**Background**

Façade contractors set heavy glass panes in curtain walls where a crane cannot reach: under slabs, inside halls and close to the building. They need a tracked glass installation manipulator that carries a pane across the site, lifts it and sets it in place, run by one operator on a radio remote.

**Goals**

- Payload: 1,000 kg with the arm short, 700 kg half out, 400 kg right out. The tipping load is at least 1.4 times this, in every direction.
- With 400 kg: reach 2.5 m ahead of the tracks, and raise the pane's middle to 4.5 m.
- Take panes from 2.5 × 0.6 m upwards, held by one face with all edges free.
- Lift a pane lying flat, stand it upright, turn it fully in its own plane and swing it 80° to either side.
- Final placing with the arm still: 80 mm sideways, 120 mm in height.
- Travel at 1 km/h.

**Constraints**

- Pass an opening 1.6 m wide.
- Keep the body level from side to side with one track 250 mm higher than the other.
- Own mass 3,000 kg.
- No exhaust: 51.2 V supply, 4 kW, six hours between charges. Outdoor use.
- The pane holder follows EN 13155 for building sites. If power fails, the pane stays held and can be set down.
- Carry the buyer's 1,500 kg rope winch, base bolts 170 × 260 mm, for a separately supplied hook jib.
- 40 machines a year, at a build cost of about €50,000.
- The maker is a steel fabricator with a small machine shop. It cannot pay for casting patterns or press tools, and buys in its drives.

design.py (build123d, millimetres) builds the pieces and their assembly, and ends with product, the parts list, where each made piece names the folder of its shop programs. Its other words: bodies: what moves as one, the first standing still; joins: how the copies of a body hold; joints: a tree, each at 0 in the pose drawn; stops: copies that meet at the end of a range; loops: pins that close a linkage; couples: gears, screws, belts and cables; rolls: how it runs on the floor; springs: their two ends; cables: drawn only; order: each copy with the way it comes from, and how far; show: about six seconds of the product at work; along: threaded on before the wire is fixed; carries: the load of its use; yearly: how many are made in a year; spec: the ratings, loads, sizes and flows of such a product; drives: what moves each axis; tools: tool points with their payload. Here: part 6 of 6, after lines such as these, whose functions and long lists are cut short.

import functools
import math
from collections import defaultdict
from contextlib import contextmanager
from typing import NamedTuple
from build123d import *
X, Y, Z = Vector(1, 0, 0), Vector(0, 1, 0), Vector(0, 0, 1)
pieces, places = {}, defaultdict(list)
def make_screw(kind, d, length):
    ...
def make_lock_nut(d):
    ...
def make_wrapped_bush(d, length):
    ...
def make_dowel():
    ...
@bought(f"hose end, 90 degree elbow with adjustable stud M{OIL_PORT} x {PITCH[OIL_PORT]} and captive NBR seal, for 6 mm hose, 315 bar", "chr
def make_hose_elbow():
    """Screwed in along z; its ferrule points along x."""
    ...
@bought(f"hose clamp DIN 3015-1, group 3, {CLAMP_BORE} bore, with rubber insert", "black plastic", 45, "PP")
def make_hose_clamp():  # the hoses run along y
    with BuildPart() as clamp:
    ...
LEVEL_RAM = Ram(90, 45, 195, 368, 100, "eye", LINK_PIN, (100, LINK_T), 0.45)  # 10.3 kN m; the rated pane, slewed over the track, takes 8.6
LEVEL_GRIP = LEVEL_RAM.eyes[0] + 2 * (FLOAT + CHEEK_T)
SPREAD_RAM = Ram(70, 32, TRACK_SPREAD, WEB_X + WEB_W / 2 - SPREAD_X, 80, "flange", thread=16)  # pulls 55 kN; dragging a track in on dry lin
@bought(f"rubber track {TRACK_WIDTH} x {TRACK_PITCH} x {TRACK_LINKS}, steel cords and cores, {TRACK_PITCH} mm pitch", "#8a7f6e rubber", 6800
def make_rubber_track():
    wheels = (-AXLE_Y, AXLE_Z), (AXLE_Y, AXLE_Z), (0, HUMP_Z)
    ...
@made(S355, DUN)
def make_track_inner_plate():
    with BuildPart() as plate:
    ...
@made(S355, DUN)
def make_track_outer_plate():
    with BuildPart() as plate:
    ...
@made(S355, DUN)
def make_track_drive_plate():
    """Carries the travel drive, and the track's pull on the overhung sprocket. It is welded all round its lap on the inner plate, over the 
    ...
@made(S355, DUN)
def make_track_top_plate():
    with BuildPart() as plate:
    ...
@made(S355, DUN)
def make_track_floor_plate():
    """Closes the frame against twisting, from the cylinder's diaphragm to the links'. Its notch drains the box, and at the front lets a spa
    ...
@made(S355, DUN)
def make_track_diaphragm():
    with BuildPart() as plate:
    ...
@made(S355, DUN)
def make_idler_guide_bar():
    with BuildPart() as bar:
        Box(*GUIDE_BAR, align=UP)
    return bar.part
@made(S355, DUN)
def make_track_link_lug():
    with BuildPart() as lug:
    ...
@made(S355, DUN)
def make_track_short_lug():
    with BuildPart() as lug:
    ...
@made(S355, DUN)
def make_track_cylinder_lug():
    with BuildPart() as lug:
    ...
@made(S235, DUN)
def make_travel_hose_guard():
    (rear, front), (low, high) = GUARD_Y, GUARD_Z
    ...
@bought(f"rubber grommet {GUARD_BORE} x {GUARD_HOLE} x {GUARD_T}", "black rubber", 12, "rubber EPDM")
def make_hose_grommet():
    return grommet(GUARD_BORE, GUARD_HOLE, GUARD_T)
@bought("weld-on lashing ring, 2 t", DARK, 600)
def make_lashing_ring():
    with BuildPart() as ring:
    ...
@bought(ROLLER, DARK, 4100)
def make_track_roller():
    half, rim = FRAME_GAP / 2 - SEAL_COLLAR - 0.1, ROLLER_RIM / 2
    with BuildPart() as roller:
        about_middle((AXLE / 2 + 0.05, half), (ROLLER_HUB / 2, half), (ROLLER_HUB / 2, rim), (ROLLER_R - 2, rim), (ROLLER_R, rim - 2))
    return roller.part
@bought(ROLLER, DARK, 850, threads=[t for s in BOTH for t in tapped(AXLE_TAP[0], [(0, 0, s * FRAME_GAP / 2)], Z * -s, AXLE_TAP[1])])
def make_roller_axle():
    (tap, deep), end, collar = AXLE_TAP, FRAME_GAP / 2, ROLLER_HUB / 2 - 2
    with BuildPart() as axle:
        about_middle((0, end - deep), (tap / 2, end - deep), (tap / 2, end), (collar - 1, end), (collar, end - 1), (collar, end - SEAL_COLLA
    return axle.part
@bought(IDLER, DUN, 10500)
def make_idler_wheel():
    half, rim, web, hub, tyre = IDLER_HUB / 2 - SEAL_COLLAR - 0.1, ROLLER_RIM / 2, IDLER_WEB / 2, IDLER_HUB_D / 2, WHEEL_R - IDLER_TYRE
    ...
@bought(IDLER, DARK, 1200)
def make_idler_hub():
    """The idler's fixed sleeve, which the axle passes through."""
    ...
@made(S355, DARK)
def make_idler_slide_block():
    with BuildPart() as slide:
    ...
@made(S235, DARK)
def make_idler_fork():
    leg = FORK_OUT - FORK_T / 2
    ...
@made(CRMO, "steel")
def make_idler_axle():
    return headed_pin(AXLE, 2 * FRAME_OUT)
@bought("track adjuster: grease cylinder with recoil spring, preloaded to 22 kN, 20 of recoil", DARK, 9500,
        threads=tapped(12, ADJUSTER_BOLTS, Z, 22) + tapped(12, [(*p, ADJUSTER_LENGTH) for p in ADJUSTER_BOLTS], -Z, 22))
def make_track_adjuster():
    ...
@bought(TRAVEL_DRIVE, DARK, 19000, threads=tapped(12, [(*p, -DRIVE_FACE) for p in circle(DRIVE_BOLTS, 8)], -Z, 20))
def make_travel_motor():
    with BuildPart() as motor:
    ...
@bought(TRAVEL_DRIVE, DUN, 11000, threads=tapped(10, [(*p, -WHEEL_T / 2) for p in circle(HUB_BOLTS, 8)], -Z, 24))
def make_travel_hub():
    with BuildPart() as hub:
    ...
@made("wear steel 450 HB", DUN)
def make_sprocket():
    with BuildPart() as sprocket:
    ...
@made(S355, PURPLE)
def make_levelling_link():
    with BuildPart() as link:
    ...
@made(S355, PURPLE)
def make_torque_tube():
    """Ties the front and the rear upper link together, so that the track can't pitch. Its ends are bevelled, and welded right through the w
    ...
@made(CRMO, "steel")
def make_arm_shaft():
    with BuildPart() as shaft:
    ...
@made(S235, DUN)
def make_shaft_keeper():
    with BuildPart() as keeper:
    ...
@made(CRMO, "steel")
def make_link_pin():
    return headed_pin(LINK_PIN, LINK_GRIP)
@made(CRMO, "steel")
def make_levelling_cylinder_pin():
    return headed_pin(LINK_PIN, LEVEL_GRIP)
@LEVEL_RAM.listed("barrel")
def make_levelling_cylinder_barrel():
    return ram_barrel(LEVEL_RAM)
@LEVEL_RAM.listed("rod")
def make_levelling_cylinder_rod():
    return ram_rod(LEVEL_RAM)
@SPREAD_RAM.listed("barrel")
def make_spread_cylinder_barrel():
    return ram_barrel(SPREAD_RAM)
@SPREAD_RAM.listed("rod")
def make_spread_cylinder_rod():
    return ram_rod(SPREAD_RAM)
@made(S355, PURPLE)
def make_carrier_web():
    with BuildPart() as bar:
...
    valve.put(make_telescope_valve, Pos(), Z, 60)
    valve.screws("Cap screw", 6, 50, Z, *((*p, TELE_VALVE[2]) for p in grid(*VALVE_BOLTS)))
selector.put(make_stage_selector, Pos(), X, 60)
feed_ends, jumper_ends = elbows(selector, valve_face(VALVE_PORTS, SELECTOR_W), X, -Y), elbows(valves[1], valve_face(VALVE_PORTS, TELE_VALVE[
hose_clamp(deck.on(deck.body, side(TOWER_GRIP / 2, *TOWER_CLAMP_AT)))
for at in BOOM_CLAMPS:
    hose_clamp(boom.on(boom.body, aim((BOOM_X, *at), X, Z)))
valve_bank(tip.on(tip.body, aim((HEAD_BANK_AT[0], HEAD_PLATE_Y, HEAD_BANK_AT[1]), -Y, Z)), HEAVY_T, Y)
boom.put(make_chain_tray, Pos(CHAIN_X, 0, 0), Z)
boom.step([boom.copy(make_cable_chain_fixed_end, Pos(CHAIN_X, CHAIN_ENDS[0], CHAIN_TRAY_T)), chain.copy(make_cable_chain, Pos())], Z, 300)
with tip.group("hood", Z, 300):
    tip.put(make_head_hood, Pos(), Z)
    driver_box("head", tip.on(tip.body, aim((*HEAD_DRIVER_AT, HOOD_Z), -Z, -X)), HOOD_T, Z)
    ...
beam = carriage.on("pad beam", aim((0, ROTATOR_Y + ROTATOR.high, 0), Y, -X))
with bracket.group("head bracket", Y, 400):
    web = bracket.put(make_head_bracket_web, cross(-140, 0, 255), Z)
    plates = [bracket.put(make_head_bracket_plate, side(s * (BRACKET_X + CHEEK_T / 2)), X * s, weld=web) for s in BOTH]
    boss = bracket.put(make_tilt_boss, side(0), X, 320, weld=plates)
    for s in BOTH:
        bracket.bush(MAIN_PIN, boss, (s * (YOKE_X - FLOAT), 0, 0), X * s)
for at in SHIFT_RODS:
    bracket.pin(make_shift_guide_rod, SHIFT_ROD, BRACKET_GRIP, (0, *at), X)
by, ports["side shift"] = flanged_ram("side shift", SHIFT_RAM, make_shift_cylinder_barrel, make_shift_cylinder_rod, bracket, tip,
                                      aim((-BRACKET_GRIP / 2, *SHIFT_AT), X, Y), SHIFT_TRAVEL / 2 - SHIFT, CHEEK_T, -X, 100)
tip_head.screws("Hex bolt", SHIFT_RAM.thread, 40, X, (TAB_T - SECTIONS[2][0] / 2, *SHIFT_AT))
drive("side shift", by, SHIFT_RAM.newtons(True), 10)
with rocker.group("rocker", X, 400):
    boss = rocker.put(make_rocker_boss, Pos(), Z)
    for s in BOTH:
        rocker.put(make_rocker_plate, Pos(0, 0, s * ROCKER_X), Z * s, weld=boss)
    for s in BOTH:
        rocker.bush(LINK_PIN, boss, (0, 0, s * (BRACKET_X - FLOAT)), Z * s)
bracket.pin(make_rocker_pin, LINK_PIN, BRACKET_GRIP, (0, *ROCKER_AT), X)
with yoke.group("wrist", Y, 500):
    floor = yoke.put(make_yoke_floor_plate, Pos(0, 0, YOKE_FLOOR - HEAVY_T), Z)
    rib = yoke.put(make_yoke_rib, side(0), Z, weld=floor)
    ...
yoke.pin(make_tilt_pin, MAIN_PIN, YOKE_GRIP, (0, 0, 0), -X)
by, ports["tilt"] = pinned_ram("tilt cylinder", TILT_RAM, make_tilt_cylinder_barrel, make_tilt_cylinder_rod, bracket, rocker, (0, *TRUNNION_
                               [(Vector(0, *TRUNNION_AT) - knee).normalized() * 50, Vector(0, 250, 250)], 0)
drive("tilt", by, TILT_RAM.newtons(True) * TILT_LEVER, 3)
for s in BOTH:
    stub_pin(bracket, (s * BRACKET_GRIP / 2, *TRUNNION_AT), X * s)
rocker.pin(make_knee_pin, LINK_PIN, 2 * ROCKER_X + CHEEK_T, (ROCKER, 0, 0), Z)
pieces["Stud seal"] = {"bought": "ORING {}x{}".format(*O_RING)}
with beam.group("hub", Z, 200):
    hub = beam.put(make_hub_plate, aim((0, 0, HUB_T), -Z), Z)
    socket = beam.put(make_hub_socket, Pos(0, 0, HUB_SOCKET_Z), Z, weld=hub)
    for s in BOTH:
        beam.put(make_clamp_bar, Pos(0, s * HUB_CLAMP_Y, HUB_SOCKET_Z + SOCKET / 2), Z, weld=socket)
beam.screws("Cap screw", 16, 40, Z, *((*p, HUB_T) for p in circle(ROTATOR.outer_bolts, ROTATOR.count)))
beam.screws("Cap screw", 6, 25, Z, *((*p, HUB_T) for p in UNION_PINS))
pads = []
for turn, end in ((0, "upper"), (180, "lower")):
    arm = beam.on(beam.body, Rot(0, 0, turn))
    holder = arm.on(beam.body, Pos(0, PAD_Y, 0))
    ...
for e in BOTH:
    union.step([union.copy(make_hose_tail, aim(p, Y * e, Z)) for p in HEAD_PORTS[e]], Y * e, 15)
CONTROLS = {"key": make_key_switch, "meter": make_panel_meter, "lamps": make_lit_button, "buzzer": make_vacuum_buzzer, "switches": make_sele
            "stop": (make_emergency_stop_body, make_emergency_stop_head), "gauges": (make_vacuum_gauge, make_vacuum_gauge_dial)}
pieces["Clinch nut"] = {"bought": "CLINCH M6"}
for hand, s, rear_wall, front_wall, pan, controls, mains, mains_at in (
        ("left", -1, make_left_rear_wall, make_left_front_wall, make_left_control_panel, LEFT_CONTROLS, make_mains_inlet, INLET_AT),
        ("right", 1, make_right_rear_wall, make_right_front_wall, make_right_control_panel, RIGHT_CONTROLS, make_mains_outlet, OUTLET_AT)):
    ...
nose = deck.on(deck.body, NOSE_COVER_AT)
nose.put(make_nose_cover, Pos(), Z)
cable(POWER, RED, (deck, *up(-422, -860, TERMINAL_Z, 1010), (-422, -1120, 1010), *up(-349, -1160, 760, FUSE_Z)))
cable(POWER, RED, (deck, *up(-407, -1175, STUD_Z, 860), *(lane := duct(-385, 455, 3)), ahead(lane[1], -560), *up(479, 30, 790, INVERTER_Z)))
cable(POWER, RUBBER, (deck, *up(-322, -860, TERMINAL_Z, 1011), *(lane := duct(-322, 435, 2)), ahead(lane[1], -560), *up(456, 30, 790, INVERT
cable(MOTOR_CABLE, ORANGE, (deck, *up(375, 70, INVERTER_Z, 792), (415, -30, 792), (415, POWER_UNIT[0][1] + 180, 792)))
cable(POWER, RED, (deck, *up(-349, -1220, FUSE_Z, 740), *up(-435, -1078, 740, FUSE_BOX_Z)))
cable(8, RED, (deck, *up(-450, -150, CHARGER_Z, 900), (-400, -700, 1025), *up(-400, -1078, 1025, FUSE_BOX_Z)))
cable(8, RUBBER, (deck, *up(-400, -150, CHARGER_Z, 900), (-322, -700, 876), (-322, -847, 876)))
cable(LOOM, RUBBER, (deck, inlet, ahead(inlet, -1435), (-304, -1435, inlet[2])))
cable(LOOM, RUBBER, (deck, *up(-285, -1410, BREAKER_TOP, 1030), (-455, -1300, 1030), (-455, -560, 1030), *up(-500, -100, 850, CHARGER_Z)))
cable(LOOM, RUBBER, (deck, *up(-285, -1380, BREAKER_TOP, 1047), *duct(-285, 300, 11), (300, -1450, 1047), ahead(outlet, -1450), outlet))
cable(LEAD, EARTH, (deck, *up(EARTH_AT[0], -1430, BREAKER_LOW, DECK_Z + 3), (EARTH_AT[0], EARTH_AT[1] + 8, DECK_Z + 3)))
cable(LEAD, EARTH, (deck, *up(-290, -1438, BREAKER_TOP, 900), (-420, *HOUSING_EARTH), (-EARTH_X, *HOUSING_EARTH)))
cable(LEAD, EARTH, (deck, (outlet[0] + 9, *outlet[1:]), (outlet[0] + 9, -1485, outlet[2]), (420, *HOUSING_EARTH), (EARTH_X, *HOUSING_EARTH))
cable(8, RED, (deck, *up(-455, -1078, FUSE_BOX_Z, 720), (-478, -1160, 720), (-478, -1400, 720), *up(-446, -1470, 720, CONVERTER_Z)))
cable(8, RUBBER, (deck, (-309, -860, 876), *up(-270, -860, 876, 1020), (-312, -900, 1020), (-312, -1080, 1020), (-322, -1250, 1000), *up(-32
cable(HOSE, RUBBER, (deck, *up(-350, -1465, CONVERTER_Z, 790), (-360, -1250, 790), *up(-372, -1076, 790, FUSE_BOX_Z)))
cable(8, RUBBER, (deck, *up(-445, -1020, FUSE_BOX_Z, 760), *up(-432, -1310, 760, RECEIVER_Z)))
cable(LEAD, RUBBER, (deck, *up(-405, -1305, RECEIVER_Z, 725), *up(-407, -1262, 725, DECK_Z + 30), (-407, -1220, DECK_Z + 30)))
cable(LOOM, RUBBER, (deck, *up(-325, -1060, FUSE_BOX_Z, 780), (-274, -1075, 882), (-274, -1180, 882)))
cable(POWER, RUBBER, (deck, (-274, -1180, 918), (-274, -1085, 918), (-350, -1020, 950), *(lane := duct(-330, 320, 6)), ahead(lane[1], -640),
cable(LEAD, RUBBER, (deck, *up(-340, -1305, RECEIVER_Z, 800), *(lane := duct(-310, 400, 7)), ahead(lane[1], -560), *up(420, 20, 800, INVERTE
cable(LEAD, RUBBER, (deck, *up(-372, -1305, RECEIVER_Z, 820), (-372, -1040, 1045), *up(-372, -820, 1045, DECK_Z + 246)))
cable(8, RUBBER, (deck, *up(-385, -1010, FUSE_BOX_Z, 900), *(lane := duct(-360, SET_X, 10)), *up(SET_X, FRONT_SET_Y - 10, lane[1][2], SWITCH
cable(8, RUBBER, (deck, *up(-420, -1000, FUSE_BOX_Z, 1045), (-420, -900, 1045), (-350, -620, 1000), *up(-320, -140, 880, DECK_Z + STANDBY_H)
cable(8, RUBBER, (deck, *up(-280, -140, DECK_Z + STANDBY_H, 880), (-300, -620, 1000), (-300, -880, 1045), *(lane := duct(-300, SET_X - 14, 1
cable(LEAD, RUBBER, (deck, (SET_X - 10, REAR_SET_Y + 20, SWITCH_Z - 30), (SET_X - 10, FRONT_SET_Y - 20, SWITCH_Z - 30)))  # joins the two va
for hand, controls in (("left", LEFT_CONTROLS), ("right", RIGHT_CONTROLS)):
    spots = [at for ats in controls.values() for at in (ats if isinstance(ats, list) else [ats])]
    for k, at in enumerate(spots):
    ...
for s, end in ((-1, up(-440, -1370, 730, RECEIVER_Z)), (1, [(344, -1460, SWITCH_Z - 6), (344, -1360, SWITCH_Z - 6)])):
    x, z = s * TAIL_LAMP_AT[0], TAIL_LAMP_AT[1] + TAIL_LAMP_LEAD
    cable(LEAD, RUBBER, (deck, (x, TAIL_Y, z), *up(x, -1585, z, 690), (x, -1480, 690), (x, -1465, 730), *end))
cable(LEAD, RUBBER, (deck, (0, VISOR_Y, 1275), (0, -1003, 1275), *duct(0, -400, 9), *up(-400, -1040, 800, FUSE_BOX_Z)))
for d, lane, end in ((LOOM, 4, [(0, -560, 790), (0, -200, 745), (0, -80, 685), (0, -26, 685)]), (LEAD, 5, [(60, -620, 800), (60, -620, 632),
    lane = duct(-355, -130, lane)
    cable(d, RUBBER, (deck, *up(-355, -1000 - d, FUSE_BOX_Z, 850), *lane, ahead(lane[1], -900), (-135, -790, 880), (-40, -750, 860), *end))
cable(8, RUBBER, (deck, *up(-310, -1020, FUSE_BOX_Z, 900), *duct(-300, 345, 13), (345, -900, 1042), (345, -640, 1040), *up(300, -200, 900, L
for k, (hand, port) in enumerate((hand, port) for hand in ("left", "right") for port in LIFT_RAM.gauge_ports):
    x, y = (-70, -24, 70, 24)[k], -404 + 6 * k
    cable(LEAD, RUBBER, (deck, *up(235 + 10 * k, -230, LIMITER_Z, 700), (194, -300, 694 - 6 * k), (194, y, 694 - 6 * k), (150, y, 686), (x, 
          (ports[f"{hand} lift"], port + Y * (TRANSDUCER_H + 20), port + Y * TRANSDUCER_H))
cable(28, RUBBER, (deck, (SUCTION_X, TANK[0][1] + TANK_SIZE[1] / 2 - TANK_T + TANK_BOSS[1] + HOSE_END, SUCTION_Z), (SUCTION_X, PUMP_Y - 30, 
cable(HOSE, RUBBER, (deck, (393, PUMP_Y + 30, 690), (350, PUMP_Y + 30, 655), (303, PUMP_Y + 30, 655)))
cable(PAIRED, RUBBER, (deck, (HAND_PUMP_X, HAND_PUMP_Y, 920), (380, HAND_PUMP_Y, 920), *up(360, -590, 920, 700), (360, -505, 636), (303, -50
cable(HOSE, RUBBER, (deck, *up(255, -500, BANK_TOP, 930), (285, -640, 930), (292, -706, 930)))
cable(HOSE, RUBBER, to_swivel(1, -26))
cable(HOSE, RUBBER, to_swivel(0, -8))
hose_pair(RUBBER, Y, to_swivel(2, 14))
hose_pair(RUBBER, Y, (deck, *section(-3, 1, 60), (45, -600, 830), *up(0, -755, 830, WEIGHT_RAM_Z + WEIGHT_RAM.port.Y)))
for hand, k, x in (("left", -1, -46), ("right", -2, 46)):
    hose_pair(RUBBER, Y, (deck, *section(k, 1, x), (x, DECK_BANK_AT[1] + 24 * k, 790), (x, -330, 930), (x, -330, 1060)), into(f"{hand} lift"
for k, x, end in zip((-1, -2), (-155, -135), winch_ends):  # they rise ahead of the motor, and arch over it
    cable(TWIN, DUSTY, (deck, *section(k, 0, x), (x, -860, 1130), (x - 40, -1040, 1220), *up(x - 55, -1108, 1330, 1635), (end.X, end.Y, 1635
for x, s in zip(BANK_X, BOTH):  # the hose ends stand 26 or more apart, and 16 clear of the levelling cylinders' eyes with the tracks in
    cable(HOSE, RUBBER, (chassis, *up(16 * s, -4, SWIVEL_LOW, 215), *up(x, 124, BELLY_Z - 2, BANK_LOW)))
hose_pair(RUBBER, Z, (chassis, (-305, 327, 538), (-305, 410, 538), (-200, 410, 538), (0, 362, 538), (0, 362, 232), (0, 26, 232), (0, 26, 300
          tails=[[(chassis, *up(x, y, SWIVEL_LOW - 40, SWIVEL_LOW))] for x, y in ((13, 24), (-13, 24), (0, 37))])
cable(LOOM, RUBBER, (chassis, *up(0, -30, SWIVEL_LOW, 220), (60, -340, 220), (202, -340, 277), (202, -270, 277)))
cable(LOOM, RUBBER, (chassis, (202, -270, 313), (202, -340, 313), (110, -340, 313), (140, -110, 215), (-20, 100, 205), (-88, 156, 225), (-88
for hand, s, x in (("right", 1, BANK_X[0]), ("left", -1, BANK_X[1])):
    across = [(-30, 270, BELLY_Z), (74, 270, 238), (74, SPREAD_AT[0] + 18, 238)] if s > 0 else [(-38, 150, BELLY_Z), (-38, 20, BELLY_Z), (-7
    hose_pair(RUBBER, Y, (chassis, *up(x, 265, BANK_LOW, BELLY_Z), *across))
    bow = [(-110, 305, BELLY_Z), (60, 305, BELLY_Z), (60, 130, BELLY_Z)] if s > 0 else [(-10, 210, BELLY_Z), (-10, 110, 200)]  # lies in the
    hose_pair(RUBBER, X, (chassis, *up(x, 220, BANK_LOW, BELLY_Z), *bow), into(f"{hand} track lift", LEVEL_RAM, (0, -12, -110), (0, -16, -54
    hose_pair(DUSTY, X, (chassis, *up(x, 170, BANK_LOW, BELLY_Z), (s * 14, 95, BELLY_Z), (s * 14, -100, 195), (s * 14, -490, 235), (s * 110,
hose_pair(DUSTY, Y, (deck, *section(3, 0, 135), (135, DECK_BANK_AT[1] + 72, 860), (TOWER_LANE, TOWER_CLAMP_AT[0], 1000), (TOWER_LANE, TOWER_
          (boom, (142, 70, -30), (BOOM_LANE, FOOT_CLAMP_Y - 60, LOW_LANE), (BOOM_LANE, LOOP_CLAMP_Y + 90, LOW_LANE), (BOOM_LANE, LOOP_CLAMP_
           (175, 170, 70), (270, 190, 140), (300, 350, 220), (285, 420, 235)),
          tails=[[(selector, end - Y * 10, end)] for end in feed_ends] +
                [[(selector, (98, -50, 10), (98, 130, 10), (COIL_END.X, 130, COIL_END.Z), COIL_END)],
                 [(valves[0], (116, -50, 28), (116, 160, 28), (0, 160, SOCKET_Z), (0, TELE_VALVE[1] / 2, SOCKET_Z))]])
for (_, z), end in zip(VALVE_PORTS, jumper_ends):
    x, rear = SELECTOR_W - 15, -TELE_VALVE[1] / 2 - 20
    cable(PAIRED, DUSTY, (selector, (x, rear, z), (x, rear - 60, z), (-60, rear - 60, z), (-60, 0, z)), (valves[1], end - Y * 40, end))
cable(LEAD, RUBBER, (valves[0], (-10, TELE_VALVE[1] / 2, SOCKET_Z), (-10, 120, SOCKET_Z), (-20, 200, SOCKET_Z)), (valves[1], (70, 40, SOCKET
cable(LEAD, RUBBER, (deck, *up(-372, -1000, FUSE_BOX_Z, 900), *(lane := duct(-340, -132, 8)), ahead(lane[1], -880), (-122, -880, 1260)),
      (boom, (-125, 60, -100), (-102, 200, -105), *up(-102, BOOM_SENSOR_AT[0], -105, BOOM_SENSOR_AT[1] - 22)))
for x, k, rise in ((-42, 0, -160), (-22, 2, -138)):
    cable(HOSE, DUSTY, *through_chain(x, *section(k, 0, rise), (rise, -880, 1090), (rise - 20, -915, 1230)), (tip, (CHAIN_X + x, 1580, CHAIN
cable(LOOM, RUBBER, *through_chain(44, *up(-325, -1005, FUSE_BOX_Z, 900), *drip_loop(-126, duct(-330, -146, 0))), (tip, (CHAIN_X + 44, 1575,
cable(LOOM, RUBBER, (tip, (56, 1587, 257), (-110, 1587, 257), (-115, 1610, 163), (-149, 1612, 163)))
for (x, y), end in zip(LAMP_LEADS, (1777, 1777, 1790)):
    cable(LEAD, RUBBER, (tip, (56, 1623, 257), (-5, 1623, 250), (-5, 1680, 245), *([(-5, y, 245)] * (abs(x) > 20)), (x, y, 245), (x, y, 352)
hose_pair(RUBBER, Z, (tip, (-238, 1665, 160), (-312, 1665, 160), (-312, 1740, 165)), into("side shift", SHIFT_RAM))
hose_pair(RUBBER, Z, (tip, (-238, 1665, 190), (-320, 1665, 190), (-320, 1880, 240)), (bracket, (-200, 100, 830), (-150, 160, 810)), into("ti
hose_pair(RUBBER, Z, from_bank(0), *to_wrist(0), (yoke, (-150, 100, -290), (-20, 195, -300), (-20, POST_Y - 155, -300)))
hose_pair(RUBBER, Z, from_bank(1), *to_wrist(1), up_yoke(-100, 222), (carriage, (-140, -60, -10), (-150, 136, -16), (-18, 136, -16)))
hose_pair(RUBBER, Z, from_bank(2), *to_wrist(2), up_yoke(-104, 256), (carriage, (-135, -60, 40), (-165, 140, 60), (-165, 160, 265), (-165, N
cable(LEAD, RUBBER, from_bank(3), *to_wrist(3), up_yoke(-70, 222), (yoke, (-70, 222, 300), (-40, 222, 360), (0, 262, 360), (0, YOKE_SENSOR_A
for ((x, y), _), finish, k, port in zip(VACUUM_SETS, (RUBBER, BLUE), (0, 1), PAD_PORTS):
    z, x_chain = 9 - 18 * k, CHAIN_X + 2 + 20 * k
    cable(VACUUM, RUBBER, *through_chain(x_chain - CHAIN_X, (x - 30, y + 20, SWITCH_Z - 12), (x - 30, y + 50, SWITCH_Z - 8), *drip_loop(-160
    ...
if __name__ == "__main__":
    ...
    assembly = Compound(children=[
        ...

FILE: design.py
        *[at * make_yoke_floor_plate() for at in places["Yoke floor plate"]],  # Yoke floor plate
        *[at * make_yoke_rib() for at in places["Yoke rib"]],  # Yoke rib
        *[at * make_yoke_roof_plate() for at in places["Yoke roof plate"]],  # Yoke roof plate
        *[at * make_yoke_cross_plate() for at in places["Yoke cross plate"]],  # Yoke cross plate
        *[at * make_yoke_side_plate() for at in places["Yoke side plate"]],  # Yoke side plate
        *[at * make_hose_eye() for at in places["Hose eye"]],  # Hose eye
        *[at * make_post_spine() for at in places["Post spine"]],  # Post spine
        *[at * make_post_foot_plate() for at in places["Post foot plate"]],  # Post foot plate
        *[at * make_post_head_plate() for at in places["Post head plate"]],  # Post head plate
        *[at * make_wrapped_bush(40, 20) for at in places["Wrapped bush 40x20"]],  # Wrapped bush 40x20
        *[at * make_rotator_flange() for at in places["Rotator flange"]],  # Rotator flange
        *[at * make_carriage_web() for at in places["Carriage web"]],  # Carriage web
        *[at * make_carriage_top_plate() for at in places["Carriage top plate"]],  # Carriage top plate
        *[at * make_carriage_bottom_plate() for at in places["Carriage bottom plate"]],  # Carriage bottom plate
        *[at * make_carriage_boss() for at in places["Carriage boss"]],  # Carriage boss
        *[at * make_dowel() for at in places["Dowel"]],  # Dowel
        *[at * make_fine_lift_cylinder_barrel() for at in places["Fine lift cylinder barrel"]],  # Fine lift cylinder barrel
        *[at * make_fine_lift_cylinder_rod() for at in places["Fine lift cylinder rod"]],  # Fine lift cylinder rod
        *[at * make_lift_guide_rod() for at in places["Lift guide rod"]],  # Lift guide rod
        *[at * make_screw("Countersunk screw", 12, 45) for at in places["Countersunk screw M12x45, thread lock"]],  # Countersunk screw M12x45, thread lock
        *[at * make_turn_actuator_housing() for at in places["Turn actuator housing"]],  # Turn actuator housing
        *[at * make_turn_actuator_shaft() for at in places["Turn actuator shaft"]],  # Turn actuator shaft
        *[at * make_screw("Cap screw", 16, 45) for at in places["Cap screw M16x45, thread lock"]],  # Cap screw M16x45, thread lock
        *[at * make_screw("Cap screw", 16, 50) for at in places["Cap screw M16x50, thread lock"]],  # Cap screw M16x50, thread lock
        *[at * make_stub_pin() for at in places["Stub pin"]],  # Stub pin
        *[at * make_screw("Cap screw", 8, 25) for at in places["Cap screw M8x25, thread lock"]],  # Cap screw M8x25, thread lock
        *[at * make_rotator_housing() for at in places["Rotator housing"]],  # Rotator housing
        *[at * make_rotator_ring() for at in places["Rotator ring"]],  # Rotator ring
        *[at * make_vacuum_union_body() for at in places["Vacuum union body"]],  # Vacuum union body
        *[at * make_vacuum_union_rotor() for at in places["Vacuum union rotor"]],  # Vacuum union rotor
        *[at * make_screw("Cap screw", 6, 16) for at in places["Cap screw M6x16, thread lock"]],  # Cap screw M6x16, thread lock
        *[at * make_tilt_link_spacer() for at in places["Tilt link spacer"]],  # Tilt link spacer
        *[at * make_tilt_link_plate() for at in places["Tilt link plate"]],  # Tilt link plate
        *[at * make_tilt_pin() for at in places["Tilt pin"]],  # Tilt pin
        *[at * make_tilt_cylinder_barrel() for at in places["Tilt cylinder barrel"]],  # Tilt cylinder barrel
        *[at * make_tilt_cylinder_rod() for at in places["Tilt cylinder rod"]],  # Tilt cylinder rod
        *[at * make_knee_pin() for at in places["Knee pin"]],  # Knee pin
        *[at * make_hub_plate() for at in places["Hub plate"]],  # Hub plate
        *[at * make_hub_socket() for at in places["Hub socket"]],  # Hub socket
        *[at * make_clamp_bar() for at in places["Clamp bar"]],  # Clamp bar
        *[at * make_screw("Cap screw", 16, 40) for at in places["Cap screw M16x40, thread lock"]],  # Cap screw M16x40, thread lock
        *[at * make_screw("Cap screw", 6, 25) for at in places["Cap screw M6x25, thread lock"]],  # Cap screw M6x25, thread lock
        *[at * make_pad_arm() for at in places["Pad arm"]],  # Pad arm
        *[at * make_arm_cross_bolt() for at in places["Arm cross bolt"]],  # Arm cross bolt
        *[at * make_lock_nut(10) for at in places["Lock nut M10"]],  # Lock nut M10
        *[at * make_screw("Hex bolt", 12, 20) for at in places["Hex bolt M12x20, thread lock"]],  # Hex bolt M12x20, thread lock
        *[at * make_stud_plate() for at in places["Stud plate"]],  # Stud plate
        *[at * make_pad_saddle() for at in places["Pad saddle"]],  # Pad saddle
        *[at * make_pad_ring() for at in places["Pad ring"]],  # Pad ring
        *[at * make_pad_socket() for at in places["Pad socket"]],  # Pad socket
        *[at * make_pad_spring() for at in places["Pad spring"]],  # Pad spring
        *[at * make_suction_pad_plate() for at in places["Suction pad plate"]],  # Suction pad plate
        *[at * make_stud_seal() for at in places["Stud seal"]],  # Stud seal
        *[at * make_pad_stud() for at in places["Pad stud"]],  # Pad stud
        *[at * make_screw("Countersunk screw", 12, 35) for at in places["Countersunk screw M12x35, thread lock"]],  # Countersunk screw M12x35, thread lock
        *[at * make_pad_fitting() for at in places["Pad fitting"]],  # Pad fitting
        *[at * make_pad_rib() for at in places["Pad rib"]],  # Pad rib
        *[at * make_outer_pad_seal() for at in places["Outer pad seal"]],  # Outer pad seal
        *[at * make_inner_pad_seal() for at in places["Inner pad seal"]],  # Inner pad seal
        *[at * make_stud_washer() for at in places["Stud washer"]],  # Stud washer
        *[at * make_hose_tail() for at in places["Hose tail"]],  # Hose tail
        *[at * make_rear_housing_top() for at in places["Rear housing top"]],  # Rear housing top
        *[at * make_clinch_nut() for at in places["Clinch nut"]],  # Clinch nut
        *[at * make_left_control_panel() for at in places["Left control panel"]],  # Left control panel
        *[at * make_left_rear_wall() for at in places["Left rear wall"]],  # Left rear wall
        *[at * make_mains_inlet() for at in places["Mains inlet"]],  # Mains inlet
        *[at * make_screw("Cap screw", 4, 16) for at in places["Cap screw M4x16"]],  # Cap screw M4x16
        *[at * make_lock_nut(4) for at in places["Lock nut M4"]],  # Lock nut M4
        *[at * make_emergency_stop_body() for at in places["Emergency stop body"]],  # Emergency stop body
        *[at * make_emergency_stop_head() for at in places["Emergency stop head"]],  # Emergency stop head
        *[at * make_panel_nut() for at in places["Panel nut"]],  # Panel nut
        *[at * make_key_switch() for at in places["Key switch"]],  # Key switch
        *[at * make_panel_meter() for at in places["Panel meter"]],  # Panel meter
        *[at * make_lit_button() for at in places["Lit button"]],  # Lit button
        *[at * make_selector_switch() for at in places["Selector switch"]],  # Selector switch
        *[at * make_front_housing_top() for at in places["Front housing top"]],  # Front housing top
        *[at * make_left_front_wall() for at in places["Left front wall"]],  # Left front wall
        *[at * make_front_inner_wall() for at in places["Front inner wall"]],  # Front inner wall
        *[at * make_screw("Button screw", 8, 20) for at in places["Button screw M8x20, thread lock"]],  # Button screw M8x20, thread lock
        *[at * make_hatch_cover() for at in places["Hatch cover"]],  # Hatch cover
        *[at * make_hatch_gasket() for at in places["Hatch gasket"]],  # Hatch gasket
        *[at * make_screw("Button screw", 6, 12) for at in places["Button screw M6x12, nylon patch"]],  # Button screw M6x12, nylon patch
        *[at * make_right_control_panel() for at in places["Right control panel"]],  # Right control panel
        *[at * make_right_rear_wall() for at in places["Right rear wall"]],  # Right rear wall
        *[at * make_mains_outlet() for at in places["Mains outlet"]],  # Mains outlet
        *[at * make_vacuum_gauge() for at in places["Vacuum gauge"]],  # Vacuum gauge
        *[at * make_vacuum_gauge_dial() for at in places["Vacuum gauge dial"]],  # Vacuum gauge dial
        *[at * make_vacuum_buzzer() for at in places["Vacuum buzzer"]],  # Vacuum buzzer
        *[at * make_right_front_wall() for at in places["Right front wall"]],  # Right front wall
        *[at * make_nose_cover() for at in places["Nose cover"]],  # Nose cover
        *[at * make_screw("Button screw", 6, 16) for at in places["Button screw M6x16, thread lock"]],  # Button screw M6x16, thread lock
    ])


product = {
    "name": "Tracked glazing robot",
    "yearly": 40,

    "pieces": pieces, "bodies": bodies, "joins": joins, "joints": joints, "stops": stops, "loops": loops, "couples": couples, "springs": springs, "drives": drives, "order": order,
    # Supply: 51.2 V battery, 150 A fuse, main contactor, inverter, 4 kW pump motor (78 A; 35 mm2 cables). Charger and converter (10 mm2) each have a fuse of their own in the fuse box.
    # Mains, 230 V 16 A: inlet, residual current breaker, then the charger and the tool socket. The deck and each rear housing are earthed at a stud of their own.
    # Oil: 24 L/min up to 85 bar, which travel takes, and 12 L/min above that, to three valve banks; one or two axes move at a time.
    #   With no power, the hand pump under the right front hatch and the valves' manual overrides set a pane down.
    # 24 V 30 A from the converter, taken ahead of the contactor, goes to the fuse box. Every lead has its own fuse; vacuum, alarms, receiver, encoders and lamps stay alive in a stop.
    # Vacuum: the front set is fed from the fuse box, and the rear set and the buzzer through the standby supply, whose 300 Wh run them for two hours if battery, converter or fuse fails.
    #   The buzzer sounds when either vacuum switch reads under 0.7 bar with a pane on, or the standby supply loses its feed; it needs neither the limiter nor the bus.
    # Stop circuit: the stop switch, the key, the radio's safety relay and the load limiter's in series with the fuse box's safety relay. That drops the contactor, and the RUN line
    #   to all three valve drivers, where a relay cuts the coils' rail alone, so that the valves centre and the brakes close whatever a driver does.
    # Load limiter: it works the load's moment out from the lift cylinders' pressures, and the tipping moment from boom angle, both stages' encoders, slew, gauge, levelling, tilt of the deck and counterweight.
    #   Its chart is the lesser of tipping load / 1.4 and the rating (1000, 700, 400 kg). At 90% it sounds, and at 100% it blocks every move that adds moment; it also blocks lifting under 0.7 bar of vacuum
    #   in either circuit, lifting upright or standing up a pane that one circuit does not hold twice over, and any move that would put the second stage further out than the first. It opens the stop circuit if a blocked or uncommanded axis moves.
    # The bus has two terminators: the link is fitted on the chassis and head drivers, which are its ends, and left off the deck's.
    # 24 V, RUN and CAN run to three valve driver boards. Each has six protected, current-regulated valve outputs (two coils of 0.8 A each), a fused lamp output, and a plug for the CAN encoders,
    #   whose leads are strapped to the hoses:
    #   chassis, through the slip ring: both travel drives, both spread cylinders, both levelling cylinders
    #   deck: slew, counterweight, boom lift, telescope, winch, and the stage selector, which gives the telescope's section to one stage or the other
    #   head, through the cable chain: side shift, tilt, side turn, fine lift, pane rotation, and the three lamps
    # The three inclinometers, the radar, the inverter, the battery's management board, the load limiter and the two vacuum sets hang on the same bus.
    "cables": cables,
    "rolls": {"along": chassis.way(Y), "wheels": wheels},  # the sprockets run in the tracks, and the tracks on the floor
    # At the pane's middle: 1000 kg with the boom short, 700 kg half out and 400 kg right out, with the tracks spread and the counterweight back; the load limiter allows 600 kg at most with the pane upright
    "tools": [{"on": "Suction pad plate-1", "at": beam.at(0, 0, PAD_FACE), "payload_kg": 1000}],
    "carries": [{"on": ["Suction pad plate-1", "Suction pad plate-2"], "newtons": 9810}],
    "spec": {"grams": 3_000_000, "volts": 51.2, "watts": 4000, "run_hours": 6, "use": "outdoor",
             "flows": [{"of": "air", "bar": VACUUM_BAR, "in": pads[0].at(*port, PAD_Z + PAD_T - 1), "out": pads[0].at(*port, PAD_Z - 40), "bore": 6} for port in PAD_PORTS]},
    "show": [
        {"move": {"roll": -400, "right spread": -60, "left spread": -60, "second stage": -80, "slew": 65, "boom lift": -22, "tilt": -60, "pane rotation": 90}, "seconds": 1.8},
        {"move": {"right spread": 98, "left spread": 98, "right track lift": 3, "counterweight": 300, "winch": 180}, "seconds": 0.8},
        {"move": {"right track lift": 0, "roll": 0, "slew": 0, "boom lift": 12, "tilt": -12, "first stage": 300, "pane rotation": 0, "side turn": 30}, "seconds": 2},
        {"move": {"second stage": 200, "side turn": 0, "side shift": -90, "fine lift": 70}, "seconds": 1.4},
    ],
}
